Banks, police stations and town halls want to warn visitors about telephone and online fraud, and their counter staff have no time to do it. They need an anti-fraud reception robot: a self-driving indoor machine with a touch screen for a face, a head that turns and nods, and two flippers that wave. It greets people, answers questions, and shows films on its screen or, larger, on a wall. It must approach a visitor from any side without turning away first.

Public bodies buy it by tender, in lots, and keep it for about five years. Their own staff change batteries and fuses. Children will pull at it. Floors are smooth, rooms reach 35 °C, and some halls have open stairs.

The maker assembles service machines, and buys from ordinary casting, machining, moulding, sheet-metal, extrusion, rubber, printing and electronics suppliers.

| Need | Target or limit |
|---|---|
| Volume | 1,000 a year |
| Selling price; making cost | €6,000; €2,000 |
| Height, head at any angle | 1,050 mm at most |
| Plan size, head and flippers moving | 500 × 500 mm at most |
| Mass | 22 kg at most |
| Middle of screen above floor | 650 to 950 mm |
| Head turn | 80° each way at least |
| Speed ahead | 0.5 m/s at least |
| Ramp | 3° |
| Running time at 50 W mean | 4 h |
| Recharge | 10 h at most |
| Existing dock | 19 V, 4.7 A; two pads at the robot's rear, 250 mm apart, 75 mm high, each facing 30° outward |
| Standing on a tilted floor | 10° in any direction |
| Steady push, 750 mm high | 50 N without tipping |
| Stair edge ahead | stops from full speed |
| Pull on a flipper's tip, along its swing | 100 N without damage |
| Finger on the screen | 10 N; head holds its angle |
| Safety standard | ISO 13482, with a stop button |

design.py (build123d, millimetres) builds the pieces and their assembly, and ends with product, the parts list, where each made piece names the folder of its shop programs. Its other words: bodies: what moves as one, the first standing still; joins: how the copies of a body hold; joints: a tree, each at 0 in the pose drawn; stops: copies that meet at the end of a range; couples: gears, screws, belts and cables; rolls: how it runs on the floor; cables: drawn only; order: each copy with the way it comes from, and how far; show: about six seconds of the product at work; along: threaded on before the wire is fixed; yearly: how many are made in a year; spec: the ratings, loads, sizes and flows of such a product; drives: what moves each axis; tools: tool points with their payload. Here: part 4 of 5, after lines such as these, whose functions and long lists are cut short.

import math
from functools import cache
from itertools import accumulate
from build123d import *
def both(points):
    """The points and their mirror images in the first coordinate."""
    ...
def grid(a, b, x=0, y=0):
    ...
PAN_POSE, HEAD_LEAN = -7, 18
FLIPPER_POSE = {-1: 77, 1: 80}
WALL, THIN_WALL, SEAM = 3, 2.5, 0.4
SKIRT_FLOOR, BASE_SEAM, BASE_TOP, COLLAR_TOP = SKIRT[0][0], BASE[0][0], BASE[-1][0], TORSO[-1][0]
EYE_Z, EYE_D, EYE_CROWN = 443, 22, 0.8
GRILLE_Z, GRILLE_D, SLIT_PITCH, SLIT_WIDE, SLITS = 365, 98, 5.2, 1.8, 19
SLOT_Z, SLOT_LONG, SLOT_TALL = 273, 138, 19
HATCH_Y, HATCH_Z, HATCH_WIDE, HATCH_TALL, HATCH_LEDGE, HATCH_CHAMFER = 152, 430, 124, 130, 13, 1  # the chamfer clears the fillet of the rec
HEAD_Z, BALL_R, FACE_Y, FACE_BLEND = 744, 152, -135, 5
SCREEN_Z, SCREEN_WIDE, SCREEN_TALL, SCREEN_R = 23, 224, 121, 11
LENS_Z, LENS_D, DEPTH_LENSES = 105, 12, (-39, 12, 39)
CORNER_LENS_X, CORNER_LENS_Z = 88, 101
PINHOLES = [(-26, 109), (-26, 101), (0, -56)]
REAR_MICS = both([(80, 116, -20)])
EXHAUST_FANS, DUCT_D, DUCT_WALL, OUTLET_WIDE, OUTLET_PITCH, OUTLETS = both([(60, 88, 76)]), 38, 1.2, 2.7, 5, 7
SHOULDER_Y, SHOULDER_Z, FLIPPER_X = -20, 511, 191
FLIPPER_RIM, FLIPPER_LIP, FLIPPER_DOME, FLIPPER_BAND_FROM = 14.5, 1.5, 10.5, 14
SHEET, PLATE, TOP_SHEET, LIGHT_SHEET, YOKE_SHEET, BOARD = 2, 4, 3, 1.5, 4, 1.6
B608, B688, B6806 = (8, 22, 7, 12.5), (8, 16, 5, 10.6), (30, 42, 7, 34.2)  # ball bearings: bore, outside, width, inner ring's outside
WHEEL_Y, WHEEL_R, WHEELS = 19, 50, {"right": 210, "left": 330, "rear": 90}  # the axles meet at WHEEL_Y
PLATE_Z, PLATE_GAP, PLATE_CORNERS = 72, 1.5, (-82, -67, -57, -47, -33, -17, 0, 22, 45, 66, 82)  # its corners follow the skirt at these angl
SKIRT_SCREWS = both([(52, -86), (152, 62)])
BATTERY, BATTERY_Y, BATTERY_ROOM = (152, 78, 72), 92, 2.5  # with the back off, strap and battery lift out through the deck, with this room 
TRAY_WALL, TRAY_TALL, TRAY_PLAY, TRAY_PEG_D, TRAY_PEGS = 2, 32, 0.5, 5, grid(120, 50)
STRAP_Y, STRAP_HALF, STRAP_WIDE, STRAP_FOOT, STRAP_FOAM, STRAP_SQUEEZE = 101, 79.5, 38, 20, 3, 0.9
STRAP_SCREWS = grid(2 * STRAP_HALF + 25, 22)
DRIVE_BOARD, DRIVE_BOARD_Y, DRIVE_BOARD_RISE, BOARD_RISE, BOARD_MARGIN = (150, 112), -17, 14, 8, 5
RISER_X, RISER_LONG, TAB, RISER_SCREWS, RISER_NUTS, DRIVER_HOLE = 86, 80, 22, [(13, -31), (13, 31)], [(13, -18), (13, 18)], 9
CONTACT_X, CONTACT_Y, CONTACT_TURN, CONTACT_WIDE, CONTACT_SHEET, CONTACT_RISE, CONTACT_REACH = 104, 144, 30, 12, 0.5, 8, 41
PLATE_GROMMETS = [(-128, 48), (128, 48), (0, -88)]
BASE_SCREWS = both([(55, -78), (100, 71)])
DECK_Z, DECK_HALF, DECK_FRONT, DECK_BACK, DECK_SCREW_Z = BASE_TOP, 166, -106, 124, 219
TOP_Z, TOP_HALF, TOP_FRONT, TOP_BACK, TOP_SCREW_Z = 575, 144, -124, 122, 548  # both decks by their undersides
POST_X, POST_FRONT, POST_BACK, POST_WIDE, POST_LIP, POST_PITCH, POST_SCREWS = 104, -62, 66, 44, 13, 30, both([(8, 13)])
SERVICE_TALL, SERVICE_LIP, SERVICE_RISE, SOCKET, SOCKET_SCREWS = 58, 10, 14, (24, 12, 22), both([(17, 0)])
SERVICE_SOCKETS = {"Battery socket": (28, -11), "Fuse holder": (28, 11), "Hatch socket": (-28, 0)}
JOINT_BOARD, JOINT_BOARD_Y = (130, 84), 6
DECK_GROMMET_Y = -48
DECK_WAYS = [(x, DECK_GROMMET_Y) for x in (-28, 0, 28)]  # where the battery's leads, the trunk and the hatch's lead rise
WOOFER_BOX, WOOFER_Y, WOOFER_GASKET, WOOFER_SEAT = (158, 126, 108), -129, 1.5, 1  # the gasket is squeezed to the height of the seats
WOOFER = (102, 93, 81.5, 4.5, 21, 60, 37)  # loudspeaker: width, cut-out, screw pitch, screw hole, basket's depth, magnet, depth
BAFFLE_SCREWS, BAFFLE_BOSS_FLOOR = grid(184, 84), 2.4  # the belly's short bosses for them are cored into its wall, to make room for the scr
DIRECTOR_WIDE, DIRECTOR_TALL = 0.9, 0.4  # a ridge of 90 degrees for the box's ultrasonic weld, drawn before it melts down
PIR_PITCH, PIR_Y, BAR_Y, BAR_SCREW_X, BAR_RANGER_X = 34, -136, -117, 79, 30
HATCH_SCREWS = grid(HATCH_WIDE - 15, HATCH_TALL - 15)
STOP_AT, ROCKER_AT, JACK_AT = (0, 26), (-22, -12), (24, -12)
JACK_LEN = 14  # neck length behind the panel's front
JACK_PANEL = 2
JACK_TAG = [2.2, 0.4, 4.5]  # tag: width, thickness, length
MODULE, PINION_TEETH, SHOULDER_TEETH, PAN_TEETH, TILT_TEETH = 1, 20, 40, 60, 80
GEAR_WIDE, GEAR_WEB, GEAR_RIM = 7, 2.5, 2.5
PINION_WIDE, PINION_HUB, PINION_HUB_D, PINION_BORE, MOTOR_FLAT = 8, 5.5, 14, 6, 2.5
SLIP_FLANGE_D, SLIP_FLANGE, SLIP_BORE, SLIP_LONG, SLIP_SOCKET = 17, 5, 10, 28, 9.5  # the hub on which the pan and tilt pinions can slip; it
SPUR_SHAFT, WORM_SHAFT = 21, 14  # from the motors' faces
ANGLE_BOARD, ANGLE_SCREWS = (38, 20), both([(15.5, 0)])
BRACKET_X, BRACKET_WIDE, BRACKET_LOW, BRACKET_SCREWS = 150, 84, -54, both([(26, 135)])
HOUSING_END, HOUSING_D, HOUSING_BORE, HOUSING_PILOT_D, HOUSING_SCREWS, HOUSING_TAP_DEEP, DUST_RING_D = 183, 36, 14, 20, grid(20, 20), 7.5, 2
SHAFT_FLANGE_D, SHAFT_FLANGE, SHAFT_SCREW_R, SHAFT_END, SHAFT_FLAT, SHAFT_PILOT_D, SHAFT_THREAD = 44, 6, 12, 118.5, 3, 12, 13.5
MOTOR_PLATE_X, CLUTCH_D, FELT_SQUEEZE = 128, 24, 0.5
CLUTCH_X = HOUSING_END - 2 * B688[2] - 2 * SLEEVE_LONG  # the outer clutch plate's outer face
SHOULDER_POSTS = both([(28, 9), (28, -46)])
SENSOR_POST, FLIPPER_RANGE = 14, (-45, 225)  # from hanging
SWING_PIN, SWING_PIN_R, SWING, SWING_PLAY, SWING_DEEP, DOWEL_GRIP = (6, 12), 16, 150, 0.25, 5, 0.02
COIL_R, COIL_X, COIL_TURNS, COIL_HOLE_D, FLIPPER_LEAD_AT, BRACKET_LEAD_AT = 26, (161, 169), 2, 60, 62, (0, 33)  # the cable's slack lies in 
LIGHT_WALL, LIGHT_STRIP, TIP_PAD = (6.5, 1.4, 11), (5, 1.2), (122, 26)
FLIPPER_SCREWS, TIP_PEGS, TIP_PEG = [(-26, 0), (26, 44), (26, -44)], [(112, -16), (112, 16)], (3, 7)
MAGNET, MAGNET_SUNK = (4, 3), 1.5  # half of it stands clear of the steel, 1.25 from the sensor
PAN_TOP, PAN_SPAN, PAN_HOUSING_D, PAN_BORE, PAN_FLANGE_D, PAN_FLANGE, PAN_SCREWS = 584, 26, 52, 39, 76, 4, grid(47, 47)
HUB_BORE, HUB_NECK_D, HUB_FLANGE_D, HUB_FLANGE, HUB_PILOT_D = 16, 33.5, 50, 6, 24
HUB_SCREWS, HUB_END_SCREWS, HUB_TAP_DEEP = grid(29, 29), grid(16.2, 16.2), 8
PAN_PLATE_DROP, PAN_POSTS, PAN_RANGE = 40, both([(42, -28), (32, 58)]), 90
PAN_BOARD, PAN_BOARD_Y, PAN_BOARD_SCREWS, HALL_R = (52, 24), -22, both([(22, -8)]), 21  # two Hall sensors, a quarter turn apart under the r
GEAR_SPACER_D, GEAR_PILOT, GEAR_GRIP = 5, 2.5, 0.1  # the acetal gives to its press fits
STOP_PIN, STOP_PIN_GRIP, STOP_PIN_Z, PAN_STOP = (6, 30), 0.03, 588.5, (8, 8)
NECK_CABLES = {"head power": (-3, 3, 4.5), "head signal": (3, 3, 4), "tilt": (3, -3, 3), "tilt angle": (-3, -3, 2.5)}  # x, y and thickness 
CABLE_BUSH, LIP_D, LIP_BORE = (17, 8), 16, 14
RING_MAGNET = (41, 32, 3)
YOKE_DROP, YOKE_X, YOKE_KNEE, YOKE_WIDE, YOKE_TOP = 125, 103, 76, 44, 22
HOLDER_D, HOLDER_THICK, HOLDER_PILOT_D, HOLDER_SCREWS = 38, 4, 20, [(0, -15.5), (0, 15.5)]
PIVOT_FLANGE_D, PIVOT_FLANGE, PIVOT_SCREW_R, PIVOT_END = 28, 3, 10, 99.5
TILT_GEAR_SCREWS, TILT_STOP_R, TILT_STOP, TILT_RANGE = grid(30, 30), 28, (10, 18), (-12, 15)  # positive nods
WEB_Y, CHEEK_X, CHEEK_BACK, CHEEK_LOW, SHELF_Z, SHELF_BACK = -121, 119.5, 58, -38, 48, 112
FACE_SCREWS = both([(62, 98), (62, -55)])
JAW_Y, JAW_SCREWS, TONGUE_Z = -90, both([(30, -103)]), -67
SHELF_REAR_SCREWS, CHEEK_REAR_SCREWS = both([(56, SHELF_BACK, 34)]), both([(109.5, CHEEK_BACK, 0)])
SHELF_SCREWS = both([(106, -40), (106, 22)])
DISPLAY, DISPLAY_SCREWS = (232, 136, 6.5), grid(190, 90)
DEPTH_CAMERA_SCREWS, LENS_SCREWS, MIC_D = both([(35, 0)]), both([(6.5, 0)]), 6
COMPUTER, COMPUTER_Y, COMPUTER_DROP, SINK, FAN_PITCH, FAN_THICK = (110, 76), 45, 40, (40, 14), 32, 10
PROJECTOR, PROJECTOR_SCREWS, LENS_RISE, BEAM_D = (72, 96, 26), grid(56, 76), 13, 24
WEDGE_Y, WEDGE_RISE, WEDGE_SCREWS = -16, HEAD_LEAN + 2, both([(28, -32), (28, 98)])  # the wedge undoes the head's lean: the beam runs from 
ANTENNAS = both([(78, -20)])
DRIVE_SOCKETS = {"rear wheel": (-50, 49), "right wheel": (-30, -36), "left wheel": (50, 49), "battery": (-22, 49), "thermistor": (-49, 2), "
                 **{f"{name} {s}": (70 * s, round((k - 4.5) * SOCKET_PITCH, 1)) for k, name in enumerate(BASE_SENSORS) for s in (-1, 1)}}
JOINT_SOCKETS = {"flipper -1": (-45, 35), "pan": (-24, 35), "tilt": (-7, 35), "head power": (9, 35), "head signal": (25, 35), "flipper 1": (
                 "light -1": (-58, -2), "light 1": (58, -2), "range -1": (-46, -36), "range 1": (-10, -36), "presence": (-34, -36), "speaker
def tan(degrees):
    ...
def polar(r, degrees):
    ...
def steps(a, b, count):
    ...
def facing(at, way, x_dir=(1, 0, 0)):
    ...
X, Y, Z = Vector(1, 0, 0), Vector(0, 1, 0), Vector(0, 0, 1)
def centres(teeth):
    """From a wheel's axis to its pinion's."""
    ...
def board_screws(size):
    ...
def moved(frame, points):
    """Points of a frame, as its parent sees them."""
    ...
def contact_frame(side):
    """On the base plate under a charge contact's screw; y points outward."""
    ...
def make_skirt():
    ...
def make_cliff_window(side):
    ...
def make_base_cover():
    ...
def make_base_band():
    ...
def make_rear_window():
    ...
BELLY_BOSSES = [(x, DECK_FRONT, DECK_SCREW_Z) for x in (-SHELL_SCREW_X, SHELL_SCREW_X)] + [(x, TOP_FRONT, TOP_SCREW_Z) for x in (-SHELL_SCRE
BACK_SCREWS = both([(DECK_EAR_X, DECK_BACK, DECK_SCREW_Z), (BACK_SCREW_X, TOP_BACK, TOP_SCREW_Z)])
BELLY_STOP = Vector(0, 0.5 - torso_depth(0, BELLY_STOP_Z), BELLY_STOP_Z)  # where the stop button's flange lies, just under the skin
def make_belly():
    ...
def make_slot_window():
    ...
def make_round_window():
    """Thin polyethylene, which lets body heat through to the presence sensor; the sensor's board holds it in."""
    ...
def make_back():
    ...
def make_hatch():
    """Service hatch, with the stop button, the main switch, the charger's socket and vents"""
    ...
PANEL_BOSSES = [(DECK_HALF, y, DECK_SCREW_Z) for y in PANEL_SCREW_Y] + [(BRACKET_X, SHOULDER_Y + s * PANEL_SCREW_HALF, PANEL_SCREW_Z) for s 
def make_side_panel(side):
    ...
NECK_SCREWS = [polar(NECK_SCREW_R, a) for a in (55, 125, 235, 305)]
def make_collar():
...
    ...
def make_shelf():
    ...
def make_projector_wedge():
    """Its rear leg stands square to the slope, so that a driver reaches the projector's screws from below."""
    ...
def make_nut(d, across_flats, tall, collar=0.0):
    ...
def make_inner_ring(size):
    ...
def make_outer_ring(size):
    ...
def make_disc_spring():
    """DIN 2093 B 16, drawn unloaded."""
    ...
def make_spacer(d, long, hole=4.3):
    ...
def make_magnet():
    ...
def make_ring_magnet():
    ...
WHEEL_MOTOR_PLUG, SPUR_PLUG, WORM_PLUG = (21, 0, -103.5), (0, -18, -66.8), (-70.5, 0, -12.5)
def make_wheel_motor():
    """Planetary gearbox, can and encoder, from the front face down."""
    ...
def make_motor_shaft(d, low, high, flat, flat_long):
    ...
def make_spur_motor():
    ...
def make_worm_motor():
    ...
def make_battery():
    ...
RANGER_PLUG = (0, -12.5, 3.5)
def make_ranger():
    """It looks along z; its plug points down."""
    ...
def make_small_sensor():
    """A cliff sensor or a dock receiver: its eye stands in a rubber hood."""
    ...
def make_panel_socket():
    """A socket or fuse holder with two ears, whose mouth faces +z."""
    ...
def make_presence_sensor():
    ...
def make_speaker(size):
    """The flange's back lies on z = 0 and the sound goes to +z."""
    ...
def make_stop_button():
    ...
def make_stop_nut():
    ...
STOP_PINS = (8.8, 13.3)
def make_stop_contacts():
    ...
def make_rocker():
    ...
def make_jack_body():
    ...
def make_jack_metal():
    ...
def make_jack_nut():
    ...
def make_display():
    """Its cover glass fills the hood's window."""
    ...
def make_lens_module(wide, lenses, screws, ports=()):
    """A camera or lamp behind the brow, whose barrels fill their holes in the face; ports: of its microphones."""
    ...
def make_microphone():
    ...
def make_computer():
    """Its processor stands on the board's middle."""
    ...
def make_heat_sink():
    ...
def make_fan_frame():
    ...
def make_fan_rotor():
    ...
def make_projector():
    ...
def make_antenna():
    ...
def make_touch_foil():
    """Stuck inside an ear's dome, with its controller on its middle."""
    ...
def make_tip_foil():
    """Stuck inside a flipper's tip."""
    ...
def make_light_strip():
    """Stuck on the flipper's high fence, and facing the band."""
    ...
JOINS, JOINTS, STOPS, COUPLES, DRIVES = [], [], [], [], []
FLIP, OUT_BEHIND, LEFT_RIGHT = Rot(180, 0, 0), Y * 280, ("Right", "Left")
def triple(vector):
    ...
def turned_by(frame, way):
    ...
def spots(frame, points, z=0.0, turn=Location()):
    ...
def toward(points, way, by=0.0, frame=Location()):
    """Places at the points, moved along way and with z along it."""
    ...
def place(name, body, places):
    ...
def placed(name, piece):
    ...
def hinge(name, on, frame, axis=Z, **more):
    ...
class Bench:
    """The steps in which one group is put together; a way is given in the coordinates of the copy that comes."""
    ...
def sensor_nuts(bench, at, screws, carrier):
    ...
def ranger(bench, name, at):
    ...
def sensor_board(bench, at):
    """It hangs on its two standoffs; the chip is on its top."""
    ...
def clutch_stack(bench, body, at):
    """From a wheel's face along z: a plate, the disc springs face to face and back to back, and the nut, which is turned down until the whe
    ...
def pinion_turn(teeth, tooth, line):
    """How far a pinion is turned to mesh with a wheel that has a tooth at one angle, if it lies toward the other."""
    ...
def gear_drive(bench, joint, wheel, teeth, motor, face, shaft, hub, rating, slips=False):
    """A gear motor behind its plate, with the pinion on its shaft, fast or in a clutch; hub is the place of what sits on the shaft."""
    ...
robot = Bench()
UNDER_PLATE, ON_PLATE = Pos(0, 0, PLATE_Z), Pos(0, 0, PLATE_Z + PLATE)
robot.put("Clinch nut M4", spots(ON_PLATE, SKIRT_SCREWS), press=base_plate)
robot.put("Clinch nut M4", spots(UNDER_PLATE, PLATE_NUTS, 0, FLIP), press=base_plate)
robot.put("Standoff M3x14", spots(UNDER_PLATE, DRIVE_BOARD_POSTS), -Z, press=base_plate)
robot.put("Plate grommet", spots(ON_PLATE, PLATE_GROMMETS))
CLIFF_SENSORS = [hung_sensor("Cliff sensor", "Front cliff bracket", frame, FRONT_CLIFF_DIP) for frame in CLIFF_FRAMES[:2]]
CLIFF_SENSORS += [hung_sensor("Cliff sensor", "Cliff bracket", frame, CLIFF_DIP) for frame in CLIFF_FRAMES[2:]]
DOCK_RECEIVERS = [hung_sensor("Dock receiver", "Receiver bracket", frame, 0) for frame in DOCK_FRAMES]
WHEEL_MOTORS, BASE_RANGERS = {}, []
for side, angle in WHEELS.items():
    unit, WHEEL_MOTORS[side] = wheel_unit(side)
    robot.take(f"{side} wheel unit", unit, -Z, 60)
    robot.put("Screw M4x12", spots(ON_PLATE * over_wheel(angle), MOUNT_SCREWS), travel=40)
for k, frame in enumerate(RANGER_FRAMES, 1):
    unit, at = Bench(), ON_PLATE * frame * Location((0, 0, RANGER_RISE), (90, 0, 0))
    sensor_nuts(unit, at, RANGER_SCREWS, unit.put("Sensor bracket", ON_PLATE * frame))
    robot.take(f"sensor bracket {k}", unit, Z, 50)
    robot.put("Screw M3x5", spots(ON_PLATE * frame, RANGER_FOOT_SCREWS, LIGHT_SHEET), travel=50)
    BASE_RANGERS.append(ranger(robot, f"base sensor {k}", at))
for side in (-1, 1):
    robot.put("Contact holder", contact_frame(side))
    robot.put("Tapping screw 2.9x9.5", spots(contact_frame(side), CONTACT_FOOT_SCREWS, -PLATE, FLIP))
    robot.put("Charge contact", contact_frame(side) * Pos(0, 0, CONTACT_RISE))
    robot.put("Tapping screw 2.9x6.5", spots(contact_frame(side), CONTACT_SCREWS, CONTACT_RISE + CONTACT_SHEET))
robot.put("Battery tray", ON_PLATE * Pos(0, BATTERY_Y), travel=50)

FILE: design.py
ON_DRIVE_BOARD = UNDER_PLATE * Pos(0, DRIVE_BOARD_Y, DRIVE_BOARD_RISE)
robot.put("Drive board", ON_DRIVE_BOARD, travel=50)
robot.put("Screw M3x6", spots(ON_DRIVE_BOARD, DRIVE_BOARD_SCREWS, BOARD), travel=50)
for k, frame in enumerate(RISER_FRAMES):
    unit = Bench()
    unit.put("Clinch nut M4", spots(ON_PLATE * frame, RISER_NUTS, RISER_TALL - SHEET, FLIP), press=unit.put("Riser", ON_PLATE * frame))
    robot.take(f"riser {k + 1}", unit, Z, 90)
robot.put("Screw M4x8", spots(ON_PLATE, RISER_HOLES, SHEET), travel=RISER_TALL + 10)
unit = Bench()
skirt = unit.put("Skirt", Location())
for side, name in ((-1, "Right"), (1, "Left")):
    unit.put(f"{name} cliff window", Location(), -Z, 40, glue=skirt)
robot.take("skirt", unit, -Z, 100)
robot.put("Flanged screw M4x10", spots(UNDER_PLATE, SKIRT_SCREWS, -THIN_WALL, FLIP), travel=60)
unit = Bench()
cover = unit.put("Base cover", Location())
unit.put("Base band", Location(), -Y, 200, glue=cover)
unit.put("Rear window", Location(), Y, 120, glue=cover)
robot.take("base cover", unit, Z, 130)

# ---------------------------------------------------------------- decks and posts
UNDER_DECK, ON_DECK, UNDER_TOP, ON_TOP = [Pos(0, 0, z) for z in (DECK_Z, DECK_Z + SHEET, TOP_Z, TOP_Z + TOP_SHEET)]
unit = Bench()
deck = unit.put("Lower deck", UNDER_DECK)
unit.put("Clinch nut M4", spots(UNDER_DECK, POST_HOLES, 0, FLIP), press=deck)
unit.put("Clinch nut M4", toward(BACK_SCREWS[:2], -Y, SHEET), press=deck)
unit.put("Standoff M3x8", spots(UNDER_DECK, JOINT_BOARD_POSTS), -Z, press=deck)
unit.put("Deck grommet", ON_DECK * Pos(0, DECK_GROMMET_Y))
robot.take("lower deck", unit, Z, 40)
robot.put("Screw M4x8", spots(ON_DECK, RISER_TOPS), travel=40)
robot.put("Tapping screw 3.5x13", spots(ON_DECK, BASE_SCREWS), travel=40)
for k, frame in enumerate(POST_FRAMES):
    unit = Bench()
    post = unit.put("Post", ON_DECK * frame)
    unit.put("Clinch nut M4", spots(ON_DECK * frame, POST_SCREWS, POST_TALL - SHEET, FLIP), press=post)
    if frame.position.Y > 0:
        unit.put("Standoff M3x14", toward([(0, SHEET, SERVICE_Z + z) for _, z in SERVICE_SCREWS[::2]], -Y, frame=frame), -Z, press=post)
    robot.take(f"post {k + 1}", unit, Z, 400)
    robot.put("Screw M4x8", spots(ON_DECK * frame, POST_SCREWS, SHEET), travel=40, then=X * math.copysign(150, frame.position.X))

top = Bench()
deck = top.put("Top deck", UNDER_TOP)
top.put("Clinch nut M4", spots(UNDER_TOP, PAN_SCREWS, 0, FLIP), press=deck)
top.put("Clinch nut M4", toward(BACK_SCREWS[2:], -Y, TOP_SHEET), press=deck)
unit = Bench()
housing = unit.put("Pan housing", Pos(0, 0, PAN_LOW))
unit.bearing("6806", Pos(0, 0, PAN_LOW), -Z, housing, "pan")
unit.step(place("Pan spacer", "pan", Pos(0, 0, PAN_LOW + B6806[2])))
unit.bearing("6806", Pos(0, 0, PAN_TOP - B6806[2]), Z, housing, "pan")
top.take("pan bearings", unit, Z, 30)
top.put("Screw M4x10", spots(ON_TOP, PAN_SCREWS[:2], PAN_FLANGE))
top.put("Pan stop", spots(ON_TOP, PAN_SCREWS[2:], PAN_FLANGE))
top.put("Screw M4x20", spots(ON_TOP, PAN_SCREWS[2:], PAN_FLANGE + PAN_STOP[1]))
top.put("Pillar M3x55", spots(ON_TOP, NECK_SCREWS))
top.put("Screw M3x8", spots(UNDER_TOP, NECK_SCREWS, 0, FLIP), travel=45)
top.put("Pillar M3x40", spots(UNDER_TOP, PAN_POSTS, -PAN_PLATE_DROP), -Z, 45)
top.put("Screw M3x8", spots(ON_TOP, PAN_POSTS))
robot.take("top deck", top, Z, 60)
robot.put("Screw M4x8", spots(ON_TOP, POST_HOLES), travel=60)


# ---------------------------------------------------------------- shoulders and flippers
def shoulder(side, name):
    """Bracket, side panel, flipper, clutch and motor are built and set on the bench, and go in from the side as one."""
    axis = Pos(0, SHOULDER_Y, SHOULDER_Z) * sideways(side)
    flipper, joint, out = flipper_frame(side), f"{name.lower()} flipper", X * side
    shaft, leg = flipper * Pos(0, 0, -FLIPPER_X), axis * Pos(0, 0, BRACKET_X)
    driven = f"{name.lower()} shoulder"
    hinge(driven, "frame", flipper, -Z * side, range=[a - FLIPPER_POSE[side] for a in FLIPPER_RANGE])
    unit, cartridge = Bench(), Bench()
    bracket = unit.put("Shoulder bracket", axis)
    unit.put("Clinch nut M4", toward([(x, TOP_Z - SHOULDER_Z, z) for x, z in BRACKET_SCREWS], -Y, SHEET, axis), press=bracket)
    unit.put("Standoff M3x22", spots(leg, SHOULDER_POSTS, 0, FLIP), -Z, press=bracket)
    unit.put("Shoulder grommet", spots(leg, [BRACKET_LEAD_AT], -SHEET, FLIP))
    forward = axis * Rot(0, 0, 90 + 90 * side)
    housing = cartridge.put("Shoulder housing", forward)
    cartridge.bearing("688", axis * Pos(0, 0, INNER_SEAT), -Z, housing, joint)
    cartridge.step(place("Sleeve", joint, axis * Pos(0, 0, INNER_SEAT + B688[2])))
    cartridge.bearing("688", axis * Pos(0, 0, HOUSING_END - B688[2]), Z, housing, joint)
    cartridge.put("Dust ring", axis * Pos(0, 0, HOUSING_END), glue=housing)
    unit.take(f"{joint} bearings", cartridge, out, 20)
    unit.put("Screw M3x8", spots(leg, HOUSING_SCREWS, -SHEET, FLIP))
    unit.put(f"{name} side panel", Location(), out, 80)
    panel_screws = toward([(side * x, y, z) for x, y, z in PANEL_BOSSES], -out, SHEET)
    unit.put("Tapping screw 3.5x13", panel_screws[2:])

    arm, tip = Bench(joint), Bench(joint)
    spindle = arm.put("Shoulder shaft", shaft)
    arm.put("Magnet", shaft * Pos(0, 0, SHAFT_END + MAGNET_SUNK - MAGNET[1]), -Z, glue=spindle)
    swing_pin = arm.put("Stop pin 6x12", flipper * Pos(SWING_PIN_R, 0, -SWING_PIN[1] - 0.2), -Z, press=spindle)
    tray = arm.put("Flipper tray", flipper)
    arm.put("Flipper washer", flipper * Pos(0, 0, THIN_WALL))
    arm.put("Screw M3x8", spots(flipper, SHAFT_SCREWS, THIN_WALL + LIGHT_SHEET))
    arm.put("Light strip", flipper, glue=tray)
    arm.put("Flipper band", flipper, glue=tray)
    arm.put(f"{name} flipper shell", flipper)
    tip.put("Tip foil", flipper, -Z, glue=tip.put(f"{name} flipper tip", flipper, glue=tray))
    arm.take(f"{joint} tip", tip, out, 30)
    arm.put("Tapping screw 2.9x9.5", spots(flipper, FLIPPER_SCREWS, FLIPPER_BOSS_Z - THIN_WALL, FLIP))
    unit.take(joint, arm, out, 90)

    gear_x = CLUTCH_X - SHEET - GEAR_WIDE
    unit.step(place("Sleeve", joint, axis * Pos(0, 0, CLUTCH_X)), -Z, 50)
    unit.step(place("Clutch plate", joint, shaft * Pos(0, 0, CLUTCH_X - SHEET)), -Z)
    wheel = unit.step(place("Shoulder gear", driven, axis * Pos(0, 0, gear_x)), -Z)
    slips = clutch_stack(unit, joint, shaft * Pos(0, 0, gear_x) * FLIP)
    swing = [90 + a - FLIPPER_POSE[side] for a in (-SWING, SWING)]
    hinge(f"{joint} clutch", driven, flipper, -Z * side, moves=joint, range=swing, holds_by=[slips, wheel])
    STOPS.extend({"joint": f"{joint} clutch", "at": a, "between": [swing_pin, housing]} for a in swing)

    drive, plate = Bench(), axis * Pos(0, 0, MOTOR_PLATE_X - SHEET)
    drive.put("Standoff M3x14", spots(plate, ANGLE_SCREWS, SHEET, FLIP), -Z, press=drive.put("Shoulder motor plate", plate))
    face = plate * SHOULDER_MOTOR
    spindle = face * pinion_turn(SHOULDER_TEETH, 0, 270)
    gear_drive(drive, driven, wheel, SHOULDER_TEETH, "Joint motor", face, spindle, spindle * Pos(0, 0, SPUR_SHAFT) * FLIP, {"rated": 1.25, "peak": 2, "speed": 105})
    board = sensor_board(drive, plate * Pos(0, 0, SHEET - SENSOR_POST - BOARD))
    unit.take(f"{joint} motor", drive, -out, 40)
    unit.put("Screw M3x6", spots(plate, SHOULDER_POSTS, 0, FLIP), travel=80)
    robot.take(driven, unit, out, 150)
    robot.put("Screw M4x8", spots(ON_TOP, [p for p in BRACKET_HOLES if p[0] * side > 0]), travel=60)
    robot.put("Tapping screw 3.5x13", panel_screws[:2], travel=16)
    return face, board, axis, flipper


SHOULDERS = {side: shoulder(side, name) for side, name in ((-1, "Right"), (1, "Left"))}


# ---------------------------------------------------------------- belly and collar
def on_belly(y, z):
    return Location((0, y, z), (90, 0, 0))


ON_BAFFLE, ON_BAR, ON_PIR, ON_STOP = on_belly(WOOFER_Y, GRILLE_Z), on_belly(BAR_Y, SLOT_Z), on_belly(PIR_Y, EYE_Z), on_belly(BELLY_STOP.Y, BELLY_STOP.Z)
front, woofer, bar = Bench(), Bench(), Bench()
belly = front.put("Belly", Location())
front.put("Slot window", Location(), -Y, glue=belly)
front.put("Round window", Location(), Y, 150)
front.put("Presence sensor", ON_PIR, -Z, 150)
front.put("Tapping screw 2.9x9.5", spots(ON_PIR, both([(PIR_PITCH / 2, 0)]), -BOARD, FLIP), travel=150)
front.put("Stop button", ON_STOP)
front.put("Stop button nut", ON_STOP * Pos(0, 0, -WALL) * FLIP, travel=150)
front.put("Stop button contacts", ON_STOP, -Z, 150)
carrier = bar.put("Sensor bar", ON_BAR)
BELLY_RANGERS = spots(ON_BAR, both([(BAR_RANGER_X, 0)]))
for k, at in enumerate(BELLY_RANGERS, 1):
    sensor_nuts(bar, at, RANGER_SCREWS, carrier)
    ranger(bar, f"belly sensor {k}", at)
front.take("sensor bar", bar, Y, 150)
front.put("Tapping screw 2.9x9.5", spots(ON_BAR, both([(BAR_SCREW_X, 0)]), -LIGHT_SHEET, FLIP), travel=150)
woofer.put("Woofer box", ON_BAFFLE * Pos(0, 0, -WALL - DIRECTOR_TALL), -Z, weld=woofer.put("Woofer baffle", ON_BAFFLE))  # by ultrasound
woofer.put("Woofer gasket", ON_BAFFLE)
woofer.put("Woofer", ON_BAFFLE * Pos(0, 0, WOOFER_SEAT), travel=50)
woofer.put("Tapping screw 3.5x9.5", spots(ON_BAFFLE, WOOFER_SCREWS, WOOFER_SEAT + 0.8))
front.take("woofer", woofer, Y, 150)
front.put("Tapping screw 3.5x13", spots(ON_BAFFLE, BAFFLE_SCREWS, -WALL, FLIP), travel=150)
robot.take("belly", front, -Y, 170)
robot.put("Tapping screw 3.5x13", toward(BELLY_BOSSES[:2], Y, SHEET) + toward(BELLY_BOSSES[2:4], Y, TOP_SHEET), travel=16)
ON_JOINT_BOARD = UNDER_DECK * Pos(0, JOINT_BOARD_Y, BOARD_RISE)  # it comes after the shells' lower screws, whose driver passes over its place
robot.put("Joint board", ON_JOINT_BOARD, travel=30, then=OUT_BEHIND)
robot.put("Screw M3x6", spots(ON_JOINT_BOARD, board_screws(JOINT_BOARD), BOARD), travel=30, then=OUT_BEHIND)
unit = Bench()
unit.put("Bow tie", Location(), -Y, glue=unit.put("Collar", Location()))
robot.take("collar", unit, Z, 90)
robot.put("Neck ring", Pos(0, 0, COLLAR_TOP))
robot.put("Flanged screw M3x10", spots(Pos(0, 0, COLLAR_TOP + 2), NECK_SCREWS))

# ---------------------------------------------------------------- head
hinge("pan", "frame", NECK, range=[s * PAN_RANGE - PAN_POSE for s in (-1, 1)])
hinge("tilt", "pan", NECK, X, range=list(TILT_RANGE))
neck, face, shelf = Bench("pan"), Bench("tilt"), Bench("tilt")
UNDER_HUB = NECK * Pos(0, 0, PAN_LOW - HEAD_Z)
ARMS = {side: NECK * sideways(side, YOKE_X) for side in (-1, 1)}
CHEEKS = {side: HEAD * sideways(side, CHEEK_X) for side in (-1, 1)}

head_frame = face.put("Head frame", HEAD)
for nuts in (*[spots(cheek, PIVOT_SCREWS, -LIGHT_SHEET, FLIP) for cheek in CHEEKS.values()], spots(HEAD, SHELF_SCREWS, SHELF_Z - LIGHT_SHEET, FLIP), toward(CHEEK_REAR_SCREWS, -Y, LIGHT_SHEET, HEAD)):
    face.put("Clinch nut M3", nuts, travel=12, press=head_frame)
tilt_gear = face.put("Tilt gear", CHEEKS[1] * Pos(0, 0, -LIGHT_SHEET) * FLIP)
face.put("Tapping screw 2.9x9.5", spots(CHEEKS[1], TILT_GEAR_SCREWS))
for name, at, screws in (("Display", ON_SCREEN, DISPLAY_SCREWS), ("Depth camera", ON_DEPTH_CAMERA, DEPTH_CAMERA_SCREWS), ("Camera", ON_CORNERS[0], LENS_SCREWS), ("Lamp", ON_CORNERS[1], LENS_SCREWS)):
    face.put(name, HEAD * at)
    face.put("Screw M3x6", spots(HEAD * at, screws, -LIGHT_SHEET, FLIP))

yoke = neck.put("Yoke", NECK)
neck.put("Standoff M3x8", spots(ARMS[-1], ANGLE_SCREWS, 0, FLIP), -Z, press=yoke)
neck.put("Clinch nut M4", spots(ARMS[-1], [(0, -TILT_STOP_R)], -YOKE_SHEET, FLIP), press=yoke)
unit = Bench("pan")
hub = unit.put("Pan hub", UNDER_HUB)
unit.put("Stop pin 6x30", toward([(0, 0, STOP_PIN_Z - HEAD_Z)], -Y, HUB_BORE / 2 + 0.2, NECK), press=hub)
unit.put("Cable bush", Pos(0, 0, HUB_TOP - HUB_FLANGE - CABLE_BUSH[1]), press=hub)
neck.take("hub", unit, -Z, 30)
neck.put("Screw M4x10", spots(NECK, HUB_SCREWS, YOKE_SHEET - YOKE_DROP))
for side, arm in ARMS.items():
    unit = Bench("pan")
    unit.bearing("688", arm * Pos(0, 0, HOLDER_THICK - B688[2]), Z, unit.put("Bearing holder", arm), "tilt")
    neck.take(f"tilt bearing {(side + 3) // 2}", unit, turned_by(arm, Z), 20)
    neck.put("Screw M3x8", spots(arm, HOLDER_SCREWS, -YOKE_SHEET, FLIP))
TILT_MOTOR = ARMS[1] * WORM * Pos(0, 0, -YOKE_SHEET)
spindle = TILT_MOTOR * pinion_turn(TILT_TEETH, -HEAD_LEAN, 270)
gear_drive(neck, "tilt", tilt_gear, TILT_TEETH, "Tilt motor", TILT_MOTOR, spindle, spindle * Pos(0, 0, WORM_SHAFT - SLIP_SOCKET), {"rated": 1.8, "peak": 3.5, "speed": 45}, slips=True)
neck.take("face", face, Z, 170)
for side, cheek in CHEEKS.items():
    unit = Bench("tilt")
    pivot = unit.put("Pivot", cheek)
    if side < 0:
        unit.put("Magnet", cheek * Pos(0, 0, PIVOT[0] + MAGNET_SUNK - MAGNET[1]), -Z, glue=pivot)
    neck.take(f"pivot {(side + 3) // 2}", unit, turned_by(cheek, Z), 30)
    neck.step(place("Screw M3x6", "tilt", spots(cheek, PIVOT_SCREWS, PIVOT_FLANGE)))
neck.put("Tilt stop", spots(ARMS[-1], [(0, -TILT_STOP_R)]))
neck.put("Screw M4x25", spots(ARMS[-1], [(0, -TILT_STOP_R)], TILT_STOP[1]))
TILT_BOARD = sensor_board(neck, ARMS[-1] * Pos(0, 0, -BOARD_RISE - BOARD))
neck.body = "tilt"
for side, cheek in CHEEKS.items():
    ear, unit = HEAD * sideways(side), Bench("tilt")
    unit.put("Touch foil", ear, -Z, 40, glue=unit.put("Ear", ear))
    neck.take(f"ear {(side + 3) // 2}", unit, turned_by(cheek, Z), 30)
    neck.put("Tapping screw 2.9x9.5", spots(cheek, EAR_SCREWS, -LIGHT_SHEET, FLIP), travel=12)

UNDER_SHELF, ON_SHELF = HEAD * Pos(0, 0, SHELF_Z), HEAD * Pos(0, 0, SHELF_Z + LIGHT_SHEET)
ON_COMPUTER = UNDER_SHELF * Pos(0, COMPUTER_Y, -COMPUTER_DROP - BOARD)
ON_SINK = ON_COMPUTER * Pos(0, 0, BOARD + 2 + SINK[1])
carrier = shelf.put("Shelf", UNDER_SHELF)
shelf.put("Clinch nut M3", toward(SHELF_REAR_SCREWS, -Y, LIGHT_SHEET, HEAD), press=carrier)
shelf.put("Clinch nut M3", spots(UNDER_SHELF, WEDGE_SCREWS, 0, FLIP), press=carrier)
unit = Bench("tilt")
unit.put("Projector wedge", ON_SHELF)
unit.put("Projector", HEAD * ON_WEDGE)
unit.put("Screw M3x6", spots(HEAD * ON_WEDGE, PROJECTOR_SCREWS, -LIGHT_SHEET, FLIP), travel=40)
shelf.take("projector", unit, turned_by(HEAD, Z), 30)
shelf.put("Screw M3x5", spots(ON_SHELF, WEDGE_SCREWS, LIGHT_SHEET), travel=70)
shelf.put("Antenna", spots(ON_SHELF, ANTENNAS))
shelf.put("Screw M3x6", spots(UNDER_SHELF, ANTENNAS, 0, FLIP))
shelf.put("Pillar M3x40", spots(UNDER_SHELF, COMPUTER_POSTS, -COMPUTER_DROP), -Z)
shelf.put("Screw M3x6", spots(ON_SHELF, COMPUTER_POSTS))
unit = Bench("tilt")
unit.put("Heat sink", ON_SINK * Pos(0, 0, -SINK[1]), glue=unit.put("Computer", ON_COMPUTER))
unit.step(place("Fan frame", "tilt", ON_SINK) + place("Fan rotor", "tilt", ON_SINK))
unit.put("Screw M3x16", spots(ON_SINK, grid(FAN_PITCH, FAN_PITCH), FAN_THICK))
shelf.take("computer", unit, turned_by(HEAD, -Z), 50)
shelf.put("Screw M3x6", spots(ON_COMPUTER, board_screws(COMPUTER), 0, FLIP))
neck.take("shelf", shelf, turned_by(HEAD, Z), 120)
neck.put("Screw M3x5", spots(ON_SHELF, SHELF_SCREWS), travel=70)
unit = Bench("tilt")
hood = unit.put("Hood", HEAD)
unit.put("Microphone", toward([MIC], Y, frame=HEAD), travel=150, glue=hood)
unit.put("Jaw", HEAD, Y, 160, glue=hood)
neck.take("hood and jaw", unit, turned_by(HEAD, -Y), 160)
neck.put("Tapping screw 2.9x9.5", toward([(x, JAW_Y, z) for x, z in JAW_SCREWS], Y, LIGHT_SHEET, HEAD), travel=12)
neck.put("Tapping screw 2.9x9.5", spots(HEAD * ON_WEB, FACE_SCREWS, -LIGHT_SHEET, FLIP), travel=12)
unit = Bench("tilt")
head_back = unit.put("Head back", HEAD)
unit.put("Projector window", HEAD, Y, glue=head_back)
unit.put("Microphone", toward(REAR_MICS, -Y, frame=HEAD), travel=100, glue=head_back)
for at in toward(EXHAUST_FANS, -Y, frame=HEAD):
    unit.step(place("Fan frame", "tilt", at) + place("Fan rotor", "tilt", at), travel=110)
unit.put("Tapping screw 2.9x16", toward(EXHAUST_SCREWS, -Y, FAN_THICK, HEAD), travel=100)
neck.take("head back", unit, turned_by(HEAD, Y), 160)
neck.put("Flanged screw M3x10", toward(REAR_SCREWS, Y, THIN_WALL, HEAD), travel=80)
robot.take("head", neck, Z, 110)

# ---------------------------------------------------------------- pan drive, battery and back
UNDER_WEB, unit = UNDER_HUB * Pos(0, 0, -PAN_GEAR_PAD - GEAR_WEB) * FLIP, Bench("pan")
pan_gear = unit.put("Pan gear", UNDER_HUB, press=hub)
unit.put("Gear spacer", spots(UNDER_HUB * FLIP, HUB_END_SCREWS), press=pan_gear)
robot.take("pan gear", unit, -Z, 40)
unit = Bench("pan")
unit.put("Ring magnet", UNDER_WEB, glue=unit.put("Magnet seat", UNDER_WEB))
robot.take("ring magnet", unit, -Z, 30)
robot.step(place("Screw M3x12", "pan", spots(UNDER_WEB, HUB_END_SCREWS, RING_MAGNET[2])))
drive, plate = Bench(), Pos(0, 0, PAN_PLATE_Z)
pan_plate = drive.put("Pan motor plate", plate)
drive.put("Standoff M3x14", spots(plate * PAN_SENSOR, PAN_BOARD_SCREWS), -Z, press=pan_plate)
drive.put("Neck grommet", plate * Pos(0, 0, SHEET))
spindle = plate * Pos(0, centres(PAN_TEETH)) * pinion_turn(PAN_TEETH, PAN_POSE, 90)
gear_drive(drive, "pan", pan_gear, PAN_TEETH, "Joint motor", plate * PAN_MOTOR, spindle, spindle * Pos(0, 0, SPUR_SHAFT - SLIP_SOCKET), {"rated": 1.9, "peak": 3, "speed": 70}, slips=True)
ON_PAN_BOARD = plate * PAN_SENSOR * Pos(0, 0, SENSOR_POST)
drive.put("Pan board", ON_PAN_BOARD)
drive.put("Screw M3x6", spots(ON_PAN_BOARD, PAN_BOARD_SCREWS, BOARD))
robot.take("pan motor", drive, Y, 5, -Z * 45)
robot.put("Screw M3x6", spots(plate, PAN_POSTS, 0, FLIP))
UNDER_SERVICE = facing((0, POST_BACK - SHEET + SERVICE_RISE, SERVICE_Z), Y, -X).location
ON_SERVICE, unit = UNDER_SERVICE * Pos(0, 0, SHEET), Bench()
carrier = unit.put("Service panel", UNDER_SERVICE)
for name, at in SERVICE_SOCKETS.items():
    unit.put("Clinch nut M3", spots(UNDER_SERVICE * Pos(*at), SOCKET_SCREWS, 0, FLIP), press=carrier)
    unit.put(name, ON_SERVICE * Pos(*at))
    unit.put("Screw M3x6", spots(ON_SERVICE * Pos(*at), SOCKET_SCREWS, 2))
robot.take("service panel", unit, Y, 90)
robot.put("Screw M3x8", spots(ON_SERVICE, SERVICE_SCREWS), travel=90)
UNDER_STRAP, strap = ON_PLATE * Pos(0, STRAP_Y), Bench()
robot.put("Battery", ON_PLATE * Pos(0, BATTERY_Y, TRAY_WALL), travel=RISER_TALL + 10, then=OUT_BEHIND)
strap.put("Battery pad", UNDER_STRAP * Pos(0, 0, STRAP_UNDER - STRAP_FOAM), -Z, 80, glue=strap.put("Battery strap", UNDER_STRAP))
robot.take("strap", strap, Z, RISER_TALL + 10, OUT_BEHIND)
robot.put("Screw M4x8", spots(UNDER_STRAP, STRAP_SCREWS, LIGHT_SHEET), travel=RISER_TALL + 20, then=OUT_BEHIND)
robot.put("Back", Location(), Y, 180)
robot.put("Flanged screw M4x10", toward(BACK_SCREWS, Y, THIN_WALL), travel=40)
UNDER_HATCH = Plane((0, HATCH_Y, HATCH_Z), x_dir=-X, z_dir=Y).location
ON_HATCH, unit = UNDER_HATCH * Pos(0, 0, WALL), Bench()
hatch = unit.put("Hatch", UNDER_HATCH)
unit.put("Stop button", spots(ON_HATCH, [STOP_AT]))
unit.put("Stop button nut", spots(UNDER_HATCH, [STOP_AT], 0, FLIP))
unit.put("Stop button contacts", spots(ON_HATCH, [STOP_AT]), -Z)
unit.put("Main switch", spots(ON_HATCH, [ROCKER_AT]), snap=hatch)
unit.step(place("Charge socket", "frame", spots(ON_HATCH, [JACK_AT])) + place("Charge socket contacts", "frame", spots(ON_HATCH, [JACK_AT])))
unit.put("Socket nut", spots(UNDER_HATCH, [JACK_AT], JACK_PANEL), -Z)
robot.take("hatch", unit, Y, 60)  # it comes wired; its plug and the battery's go into the service panel through the opening
robot.put("Tapping screw 2.9x9.5", spots(ON_HATCH, HATCH_SCREWS))


# ================================================================ cables
CABLES = []


def on(body, frame, *points):
    return [(body, p) for p in moved(frame, points)]


def fixed(*points):
    return on("frame", Location(), *points)


def socket(board, name, rise=24):
    """A plug on a board, and the way straight up from it."""
    frame, sockets = (ON_DRIVE_BOARD, DRIVE_SOCKETS) if board == "drive" else (ON_JOINT_BOARD, JOINT_SOCKETS)
    return on("frame", frame, (*sockets[name], BOARD), (*sockets[name], BOARD + rise))


def cable(d, *runs, finish="black rubber"):
    """Straight from corner to corner, and round each corner as widely as its legs allow."""
    way = [point for run in runs for point in run]
    legs = [b[1] - a[1] for a, b in zip(way, way[1:])]
    bends = [0] + [tan(a.get_angle(b) / 2) for a, b in zip(legs, legs[1:])] + [0]
    room = [0.96 * leg.length / max(a + b, 0.01) for leg, a, b in zip(legs, bends, bends[1:])]
    through = [(*way[0], legs[0])]
    for k, (body, corner) in enumerate(way[1:-1], 1):
        cut = bends[k] * min(room[k - 1], room[k], 4.5 * d)
        through += [(body, corner + leg.normalized() * s * cut, leg) for s, leg in ((-1, legs[k - 1]), (1, legs[k]))[: 1 + (cut > 0.5)]]
    through.append((*way[-1], legs[-1]))
    CABLES.append({"d": d, "finish": finish, "through": [[body, triple(p), triple(head.normalized())] for body, p, head in through]})


def lead(frame, plug, way, body="frame", long=12):
    """The last stretch of a cable, into a unit's plug from that side."""
    return on(body, frame, Vector(plug) + way * long, plug)


def sensor_lead(frame, body="frame"):
    return lead(frame, (0, -5, -1.5), -Y, body, 28)


def plug(board, name, x=0, rise=24):
    """One lead of a plug, so far from its middle."""
    return [(body, p + X * x) for body, p in socket(board, name, rise)]


def on_side(s, *points):
    """Points on the robot's left, or their mirror images on its right."""
    return fixed(*[(s * x, y, z) for x, y, z in points])


def through(grommet, dx, dy, first, last):
    return [(grommet[0] + dx, grommet[1] + dy, z) for z in (first, last)]


def service(name, x=0, way=-Z, long=26):
    """Into a socket of the service panel: from the front to its tags, or from behind into its mouth."""
    return lead(ON_SERVICE * Pos(*SERVICE_SOCKETS[name]), (x, 0, -4 if way == Z else 6 - SOCKET[2]), way, long=long)


# base
SIDE_GROMMET, FRONT_GROMMET = PLATE_GROMMETS[1:]
cable(4, socket("drive", "right wheel", 32), fixed(*through(FRONT_GROMMET, 0, 3.5, 120, WHEEL_R)), lead(WHEEL_MOTORS["right"], WHEEL_MOTOR_PLUG, X, long=24))
for s, name in ((-1, "rear"), (1, "left")):
    cable(4, socket("drive", f"{name} wheel", 44), on_side(s, (76, 46, 132), *through(SIDE_GROMMET, -3.5, -1.5, 132, 46)), lead(WHEEL_MOTORS[name], WHEEL_MOTOR_PLUG, X, long=24))
RANGER_WAYS = [(24, (60, -76, 108)), (30, (80, -56, 116), (90, -74, 100)), (32, (78, -15, 122), (134, -12, 110)), (42, (80, -8, 130), (150, 3, 104)),
               (26, (116, 14, 112), (114, 84, 100)), (24, (80, 45, 110), (108, 47, 106), (107, 126, 104), (74, 144, 94))]  # how high each lead rises from its plug, and its corners
for k, (rise, *way) in enumerate(RANGER_WAYS):
    for s, at in zip((-1, 1), BASE_RANGERS[2 * k:]):
        cable(2, socket("drive", f"range {k} {s}", rise), on_side(s, *way), on("frame", at, (0, -21, -13), (0, -21, 3.5), RANGER_PLUG))
HUNG_WAYS = {"front cliff": (20, *through(FRONT_GROMMET, 3.5, -2, 106, 54), (44, -102, 54), (92, -97, 58), (103, -105, 66)),
             "side cliff": (52, (104, -2, 140), *through(SIDE_GROMMET, 1.5, -4.5, 140, 54), (106, 32, 54), (109, 14, 66)),
             "rear cliff": (36, (102, 8, 124), (134, 30, 122), (138, 58, 118), *through(SIDE_GROMMET, -0.5, 4.3, 108, 54), (88, 96, 56), (68, 162, 66)),
             "receiver": (60, (108, 4, 148), *through(SIDE_GROMMET, 4.3, 0.5, 148, 56), (133, 110, 60))}
for k, (name, (rise, *way)) in enumerate(HUNG_WAYS.items()):
    for s, at in zip((-1, 1), (CLIFF_SENSORS + DOCK_RECEIVERS)[2 * k:]):
        cable(2, socket("drive", f"{name} {s}", rise), on_side(s, *way), lead(at, (0, 0, 0), -Z, long=6))

for s, finish in ((-1, "black rubber"), (1, "red rubber")):
    cable(2.5, plug("drive", "dock", 2 * s, 64), on_side(s, (66, 45, 152), (100, 45, 152), (103, 62, 140), (103, 66, 94), (103, 116, 90)), lead(contact_frame(s), (0, -7, CONTACT_RISE), -Y), finish=finish)
cable(1.5, plug("drive", "dock", -4, 14), fixed((-74, 10.5, 102), (-99, 12, 102)), lead(ON_PLATE * RISER_FRAMES[0], (*RISER_SCREWS[0], SHEET + 2.2), Z), finish="green rubber")  # grounds the frame by a ring terminal under this screw
cable(7, socket("drive", "trunk", 36), fixed(*through(DECK_WAYS[1], 0, 0, 168, 262)), socket("joint", "trunk", 52)[::-1])

# service panel
for d, name, x, (dx, dy), unit, tag, out, finish in ((3.5, "battery", 3.6, (1.5, -2.8), "Fuse holder", 7, 104, "red rubber"), (3.5, "battery", -3.6, (-3.5, 1), "Battery socket", 7, 92, "black rubber"),
                                                     (2, "thermistor", 0, (3, 3.5), "Battery socket", 0, 98, "black rubber")):
    cable(d, plug("drive", name, x, 44 - 2 * x), fixed(*through(DECK_WAYS[0], dx, dy, 174 + 3 * dy, 262 - 3 * dy), (-out, -20, 284), (-out, 128 - out, 360)), service(unit, tag, long=out - 66), finish=finish)
cable(3.5, service("Battery socket", -7, long=13)[::-1], service("Fuse holder", -7, long=13), finish="red rubber")
cable(7, fixed(*[(-50, BATTERY_Y - 24, PLATE_Z + PLATE + TRAY_WALL + BATTERY[2] + z) for z in (0, 60)], (-36, 116, 300)), service("Battery socket", 0, Z, 46), finish="red rubber")  # the pack's own lead
cable(7, socket("drive", "hatch", 50), fixed(*through(DECK_WAYS[2], 0, 0, 166, 250), (96, -24, 280), (96, 30, 360)), service("Hatch socket", long=30))
for d, x, at, tag, *loop in ((3.5, 0, grid(*STOP_PINS, *STOP_AT)[0], -34, (28, 108, 364), (2, 100, 364)), (4, -7, ROCKER_AT, -17.1, (52, 106, 340), (22, 120, 340)), (3, 7, JACK_AT, -JACK_LEN - JACK_TAG[2], (18, 116, 330), (-14, 130, 330))):
    cable(d, service("Hatch socket", x, Z, 30)[::-1], fixed(*loop), lead(ON_HATCH, (*at, tag), -Z, long=16))  # the loops let the hatch stand off while its plug is pulled


# torso
def coil(s, axis, flipper):
    """From the shoulder bracket's hole round the housing, and on into the flipper as far as its light strip."""
    body, exit_at = f"{LEFT_RIGHT[s > 0].lower()} flipper", polar(COIL_R, FLIPPER_LEAD_AT)
    end, = moved(axis.inverse() * flipper, [exit_at])
    sweep = 360 * COIL_TURNS + (math.degrees(math.atan2(end.Y, end.X)) - 90) % 360
    count = round(sweep / 45)
    turns = [(*polar(COIL_R + 2, 90 + a), x) for a, x in zip(steps(0, sweep, count), steps(*COIL_X, count))][1:-1]
    return (on("frame", axis, (*BRACKET_LEAD_AT, BRACKET_X - 22), (*BRACKET_LEAD_AT, COIL_X[0] + 1), *turns[: count // 2]) + on(body, axis, *turns[count // 2:])
            + on(body, flipper, (*exit_at, COIL_X[1] - FLIPPER_X), (*exit_at, 14), (14, 56, 14), (FLIPPER_BAND_FROM + 10, 70, LIGHT_WALL[2] + 1.3)))


for s, (face, board, axis, flipper) in SHOULDERS.items():
    cable(4, socket("joint", f"flipper {s}"), on_side(s, (62, 54, 300), (56, 14, 410), (34, -12, 458)), lead(face, SPUR_PLUG, -Z))
    cable(2.5, socket("joint", f"angle {s}"), on_side(s, (70, 18, 300), (74, 8, 440), (90, 6, 490)), on("frame", board, (s * 20, -18, -9), (0, -17, -1.5), (0, -5, -1.5)))
    cable(3, socket("joint", f"light {s}"), on_side(s, (80, 2, 300), (112, 20, 440), (112, 16, 536)), coil(s, axis, flipper))
    cable(1.3, on(f"{LEFT_RIGHT[s > 0].lower()} flipper", flipper, (TIP_PAD[0] + 9, 8, 16.6), (TIP_PAD[0] + 15, 8, 13), (TIP_PAD[0] + 22.5, 8, LIGHT_WALL[2] + 0.8)))
for s, at in zip((-1, 1), BELLY_RANGERS):
    cable(2.5, socket("joint", f"range {s}"), fixed((s * 16 - 32, -70, 238), (s * 30, -96, 242)), lead(at, RANGER_PLUG, -Y, long=16))
cable(2.5, socket("joint", "presence"), fixed((-30, -6, 300), (-16, -8, 420), (-6, -40, 440)), lead(ON_PIR, (0, 0, -8), -Z))
cable(3.5, socket("joint", "stop"), fixed((12, -8, 300), (12, -8, 436), (12, -40, 452)), lead(ON_STOP, (*grid(*STOP_PINS)[1], -34), -Z, long=16))
cable(3, socket("joint", "speaker"), fixed((-6, 4, 290)), on("frame", ON_BAFFLE, (0, -40, -134), (0, -40, -112), (0, -40, -50), (0, -32, -20)))
cable(4, socket("joint", "pan"), fixed((-6, 56, 380)), lead(Pos(0, 0, PAN_PLATE_Z) * PAN_MOTOR, SPUR_PLUG, -Z, long=25))
cable(2.5, socket("joint", "pan angle"), fixed((-44, -4, 300), (-22, -4, 440), (0, -54, 500)), sensor_lead(ON_PAN_BOARD))


def through_neck(name):
    """Up the hub's bore, with a long free stretch below it to take the twist."""
    x, y, _ = NECK_CABLES[name]
    return socket("joint", name) + fixed((3 * x, 14 + y, 380), (x, y, 480), (x, y, PAN_PLATE_Z + 8)) + on("pan", Location(), (x, y, PAN_TOP), (x, y, HUB_TOP + 26))


for name, x in (("head power", -3), ("head signal", 3)):
    cable(NECK_CABLES[name][2], through_neck(name), on("pan", NECK, (x, 14, -75)), on("tilt", HEAD, (x, -30, -38), (x, -38, 0), (x, -14, 12), (x, COMPUTER_Y + 1 - COMPUTER[1] / 2, 11)))
cable(NECK_CABLES["tilt"][2], through_neck("tilt"), on("pan", NECK, (26, -40, -98), (70, -90, -62), (86.5, -84, -58)), on("pan", TILT_MOTOR, (WORM_PLUG[0], -8, WORM_PLUG[2])))
cable(NECK_CABLES["tilt angle"][2], through_neck("tilt angle"), on("pan", NECK, (-30, 0, -98), (-72, 0, -66)), sensor_lead(TILT_BOARD, "pan"))


# head
COMPUTER_SOCKETS_Z = SHELF_Z - COMPUTER_DROP + 6


def to_computer(d, x, *points):
    """From a unit in the head to the row of sockets on the computer's front edge."""
    cable(d, on("tilt", HEAD, *points, (x, COMPUTER_Y + 2 - COMPUTER[1] / 2, 30), (x, COMPUTER_Y + 4 - COMPUTER[1] / 2, COMPUTER_SOCKETS_Z)))


to_computer(2, 12, (12, WEB_Y - 1, SCREEN_Z), (12, -90, SCREEN_Z), (12, -20, 34))
to_computer(3.5, -10, (0, WEB_Y, LENS_Z), (0, WEB_Y + 20, LENS_Z), (-10, -60, 36))
to_computer(1.5, -17, (0, MIC.Y + 2.7, MIC.Z), (0, WEB_Y - 4, -52), (0, WEB_Y, -50), (0, WEB_Y + 14, -47), (-17, -24, 28))
to_computer(3.5, 20, *moved(ON_WEDGE, [(20, -PROJECTOR[1] / 2 - y, LENS_RISE) for y in (0, 12)]), (20, -64, 64), (20, -64, 34))
to_computer(2, 5, (5, COMPUTER_Y - SINK[0] / 2, 30))
for s in (-1, 1):
    to_computer(2.5, s * 27, (s * CORNER_LENS_X, WEB_Y, CORNER_LENS_Z), (s * CORNER_LENS_X, WEB_Y + 14, CORNER_LENS_Z), (s * 29, -62, 36))
    to_computer(1.3, s * 33, (s * (ANTENNAS[1][0] - 5), ANTENNAS[1][1], SHELF_Z + 6), (s * 60, -22, SHELF_Z + 6), (s * 50, -56, SHELF_Z + 6), (s * 44, -54, 38))
    to_computer(1.3, s * 39, (s * 147.3, -18, 12), (s * 128, -24, 12), (s * 125, -78, 12), (s * 100, -76, 14), (s * 52, -14, 32))
for s, (x, y, z), fan in zip((-1, 1), REAR_MICS, EXHAUST_FANS):
    edge, side = s * (COMPUTER[0] / 2 - 4), fan[0] + s * SINK[0] / 2
    cable(1.5, on("tilt", HEAD, (x, y - 2.7, z), (x, y - 20, z), (s * 74, 60, 30), (edge, 56, 30), (edge, 56, COMPUTER_SOCKETS_Z)))
    cable(2, on("tilt", HEAD, (side, fan[1] - 2, fan[2] - 8), (side + s * 10, fan[1] - 2, fan[2] - 8), (s * 92, 60, 40), (edge, 42, 34), (edge, 42, COMPUTER_SOCKETS_Z)))

if __name__ == "__main__":
    assembly = Compound(children=[
        *placed("Skirt", make_skirt()),  # Skirt
        *placed("Right cliff window", make_cliff_window(-1)),  # Right cliff window
        *placed("Left cliff window", make_cliff_window(1)),  # Left cliff window
        *placed("Base cover", make_base_cover()),  # Base cover
        *placed("Base band", make_base_band()),  # Base band
        *placed("Rear window", make_rear_window()),  # Rear window
        *placed("Belly", make_belly()),  # Belly
        *placed("Slot window", make_slot_window()),  # Slot window
        *placed("Round window", make_round_window()),  # Round window
        *placed("Back", make_back()),  # Back
        *placed("Hatch", make_hatch()),  # Hatch
        *placed("Right side panel", make_side_panel(-1)),  # Right side panel
        *placed("Left side panel", make_side_panel(1)),  # Left side panel
        *placed("Collar", make_collar()),  # Collar
        *placed("Neck ring", make_neck_ring()),  # Neck ring
        *placed("Bow tie", make_bow_tie()),  # Bow tie
        *placed("Hood", make_hood()),  # Hood
        *placed("Jaw", make_jaw()),  # Jaw
        *placed("Head back", make_head_back()),  # Head back
        *placed("Projector window", make_projector_window()),  # Projector window
        *placed("Ear", make_ear()),  # Ear
        *placed("Flipper tray", make_flipper_tray()),  # Flipper tray
        *placed("Flipper washer", make_flipper_washer()),  # Flipper washer
        *placed("Flipper band", make_flipper_band()),  # Flipper band
        *placed("Right flipper shell", make_flipper_shell(-1)),  # Right flipper shell
        *placed("Left flipper shell", make_flipper_shell(1)),  # Left flipper shell
        *placed("Right flipper tip", make_flipper_tip(-1)),  # Right flipper tip
        *placed("Left flipper tip", make_flipper_tip(1)),  # Left flipper tip
        *placed("Wheel axle", make_axle()),  # Wheel axle
        *placed("Wheel star", make_star()),  # Wheel star
        *placed("Roller core", make_roller_core()),  # Roller core
        *placed("Roller tyre", make_tyre()),  # Roller tyre
        *placed("Motor mount", make_motor_mount()),  # Motor mount
        *placed("Bearing mount", make_bearing_mount()),  # Bearing mount
        *placed("Base plate", make_base_plate()),  # Base plate
        *placed("Riser", make_riser()),  # Riser
        *placed("Battery tray", make_battery_tray()),  # Battery tray
        *placed("Battery strap", make_battery_strap()),  # Battery strap
        *placed("Battery pad", make_battery_pad()),  # Battery pad
        *placed("Sensor bracket", make_ranger_bracket()),  # Sensor bracket
        *placed("Sensor baffle", make_sensor_baffle()),  # Sensor baffle
        *placed("Cliff bracket", make_cliff_bracket()),  # Cliff bracket
        *placed("Front cliff bracket", make_front_cliff_bracket()),  # Front cliff bracket
        *placed("Receiver bracket", make_receiver_bracket()),  # Receiver bracket
        *placed("Contact holder", make_contact_holder()),  # Contact holder
        *placed("Charge contact", make_charge_contact()),  # Charge contact
        *placed("Lower deck", make_lower_deck()),  # Lower deck
        *placed("Post", make_post()),  # Post
        *placed("Service panel", make_service_panel()),  # Service panel
        *placed("Top deck", make_top_deck()),  # Top deck
        *placed("Woofer baffle", make_baffle()),  # Woofer baffle
        *placed("Woofer box", make_woofer_box()),  # Woofer box
        *placed("Woofer gasket", make_woofer_gasket()),  # Woofer gasket
        *placed("Sensor bar", make_sensor_bar()),  # Sensor bar
        *placed("Drive board", make_drive_board()),  # Drive board
        *placed("Joint board", make_joint_board()),  # Joint board
        *placed("Angle board", make_angle_board()),  # Angle board
        *placed("Pan board", make_pan_board()),  # Pan board
        *placed("Pinion", make_pinion()),  # Pinion
        *placed("Pinion hub", make_pinion_hub()),  # Pinion hub
        *placed("Slip pinion", make_slip_pinion()),  # Slip pinion
        *placed("Shoulder bracket", make_shoulder_bracket()),  # Shoulder bracket
        *placed("Shoulder housing", make_shoulder_housing()),  # Shoulder housing
        *placed("Sleeve", make_sleeve()),  # Sleeve
        *placed("Shoulder shaft", make_shoulder_shaft()),  # Shoulder shaft
        *placed("Dust ring", make_dust_ring()),  # Dust ring
        *placed("Clutch plate", make_clutch_plate()),  # Clutch plate
        *placed("Shoulder gear", make_shoulder_gear()),  # Shoulder gear
        *placed("Shoulder motor plate", make_shoulder_plate()),  # Shoulder motor plate
        *placed("Pan housing", make_pan_housing()),  # Pan housing
        *placed("Pan hub", make_pan_hub()),  # Pan hub
        *placed("Pan spacer", make_pan_spacer()),  # Pan spacer
        *placed("Pan gear", make_pan_gear()),  # Pan gear
        *placed("Magnet seat", make_magnet_seat()),  # Magnet seat
        *placed("Pan motor plate", make_pan_plate()),  # Pan motor plate
        *placed("Yoke", make_yoke()),  # Yoke
        *placed("Bearing holder", make_bearing_holder()),  # Bearing holder
        *placed("Pivot", make_pivot()),  # Pivot
        *placed("Tilt gear", make_tilt_gear()),  # Tilt gear
        *placed("Head frame", make_head_frame()),  # Head frame
        *placed("Shelf", make_shelf()),  # Shelf
        *placed("Projector wedge", make_projector_wedge()),  # Projector wedge
        *placed("Wheel motor", make_wheel_motor()),  # Wheel motor
        *placed("Wheel motor shaft", make_motor_shaft(8, -7, 20, 3, 15)),  # Wheel motor shaft
        *placed("Joint motor", make_spur_motor()),  # Joint motor
        *placed("Joint motor shaft", make_motor_shaft(PINION_BORE, -5.9, SPUR_SHAFT, MOTOR_FLAT, 12)),  # Joint motor shaft
        *placed("Tilt motor", make_worm_motor()),  # Tilt motor
        *placed("Tilt motor shaft", make_motor_shaft(PINION_BORE, -25, WORM_SHAFT, MOTOR_FLAT, 11)),  # Tilt motor shaft
        *placed("Bearing 608 outer ring", make_outer_ring(B608)),  # Bearing 608 outer ring
        *placed("Bearing 608 inner ring", make_inner_ring(B608)),  # Bearing 608 inner ring
        *placed("Bearing 688 outer ring", make_outer_ring(B688)),  # Bearing 688 outer ring
        *placed("Bearing 688 inner ring", make_inner_ring(B688)),  # Bearing 688 inner ring
        *placed("Bearing 6806 outer ring", make_outer_ring(B6806)),  # Bearing 6806 outer ring
        *placed("Bearing 6806 inner ring", make_inner_ring(B6806)),  # Bearing 6806 inner ring
        *placed("Battery", make_battery()),  # Battery
        *placed("Range sensor", make_ranger()),  # Range sensor
        *placed("Cliff sensor", make_small_sensor()),  # Cliff sensor
        *placed("Dock receiver", make_small_sensor()),  # Dock receiver
        *placed("Presence sensor", make_presence_sensor()),  # Presence sensor
        *placed("Woofer", make_speaker(WOOFER)),  # Woofer
        *placed("Stop button", make_stop_button()),  # Stop button
        *placed("Stop button nut", make_stop_nut()),  # Stop button nut
        *placed("Stop button contacts", make_stop_contacts()),  # Stop button contacts
        *placed("Main switch", make_rocker()),  # Main switch
        *placed("Charge socket", make_jack_body()),  # Charge socket
        *placed("Charge socket contacts", make_jack_metal()),  # Charge socket contacts
        *placed("Socket nut", make_jack_nut()),  # Socket nut
        *placed("Battery socket", make_panel_socket()),  # Battery socket
        *placed("Fuse holder", make_panel_socket()),  # Fuse holder
        *placed("Hatch socket", make_panel_socket()),  # Hatch socket
        *placed("Display", make_display()),  # Display
        *placed("Depth camera", make_lens_module(2 * DEPTH_LENSES[-1] + 16, DEPTH_LENSES, DEPTH_CAMERA_SCREWS, PINHOLES[:2])),  # Depth camera
        *placed("Camera", make_lens_module(20, [0], LENS_SCREWS)),  # Camera
        *placed("Lamp", make_lens_module(20, [0], LENS_SCREWS)),  # Lamp
        *placed("Microphone", make_microphone()),  # Microphone
        *placed("Computer", make_computer()),  # Computer
        *placed("Heat sink", make_heat_sink()),  # Heat sink
        *placed("Fan frame", make_fan_frame()),  # Fan frame
        *placed("Fan rotor", make_fan_rotor()),  # Fan rotor
        *placed("Projector", make_projector()),  # Projector
        *placed("Antenna", make_antenna()),  # Antenna
        *placed("Touch foil", make_touch_foil()),  # Touch foil
        *placed("Tip foil", make_tip_foil()),  # Tip foil
        *placed("Light strip", make_light_strip()),  # Light strip
        *placed("Magnet", make_magnet()),  # Magnet
        *placed("Ring magnet", make_ring_magnet()),  # Ring magnet
        *placed("Disc spring", make_disc_spring()),  # Disc spring
        *placed("Lock nut M8", make_nut(8, 13, 6.8, 2.4)),  # Lock nut M8
        *placed("Pan stop", make_spacer(*PAN_STOP)),  # Pan stop
        *placed("Tilt stop", make_spacer(*TILT_STOP)),  # Tilt stop
        *placed("Gear spacer", make_spacer(GEAR_SPACER_D, PAN_GEAR_PAD + GEAR_WEB, 3.2)),  # Gear spacer
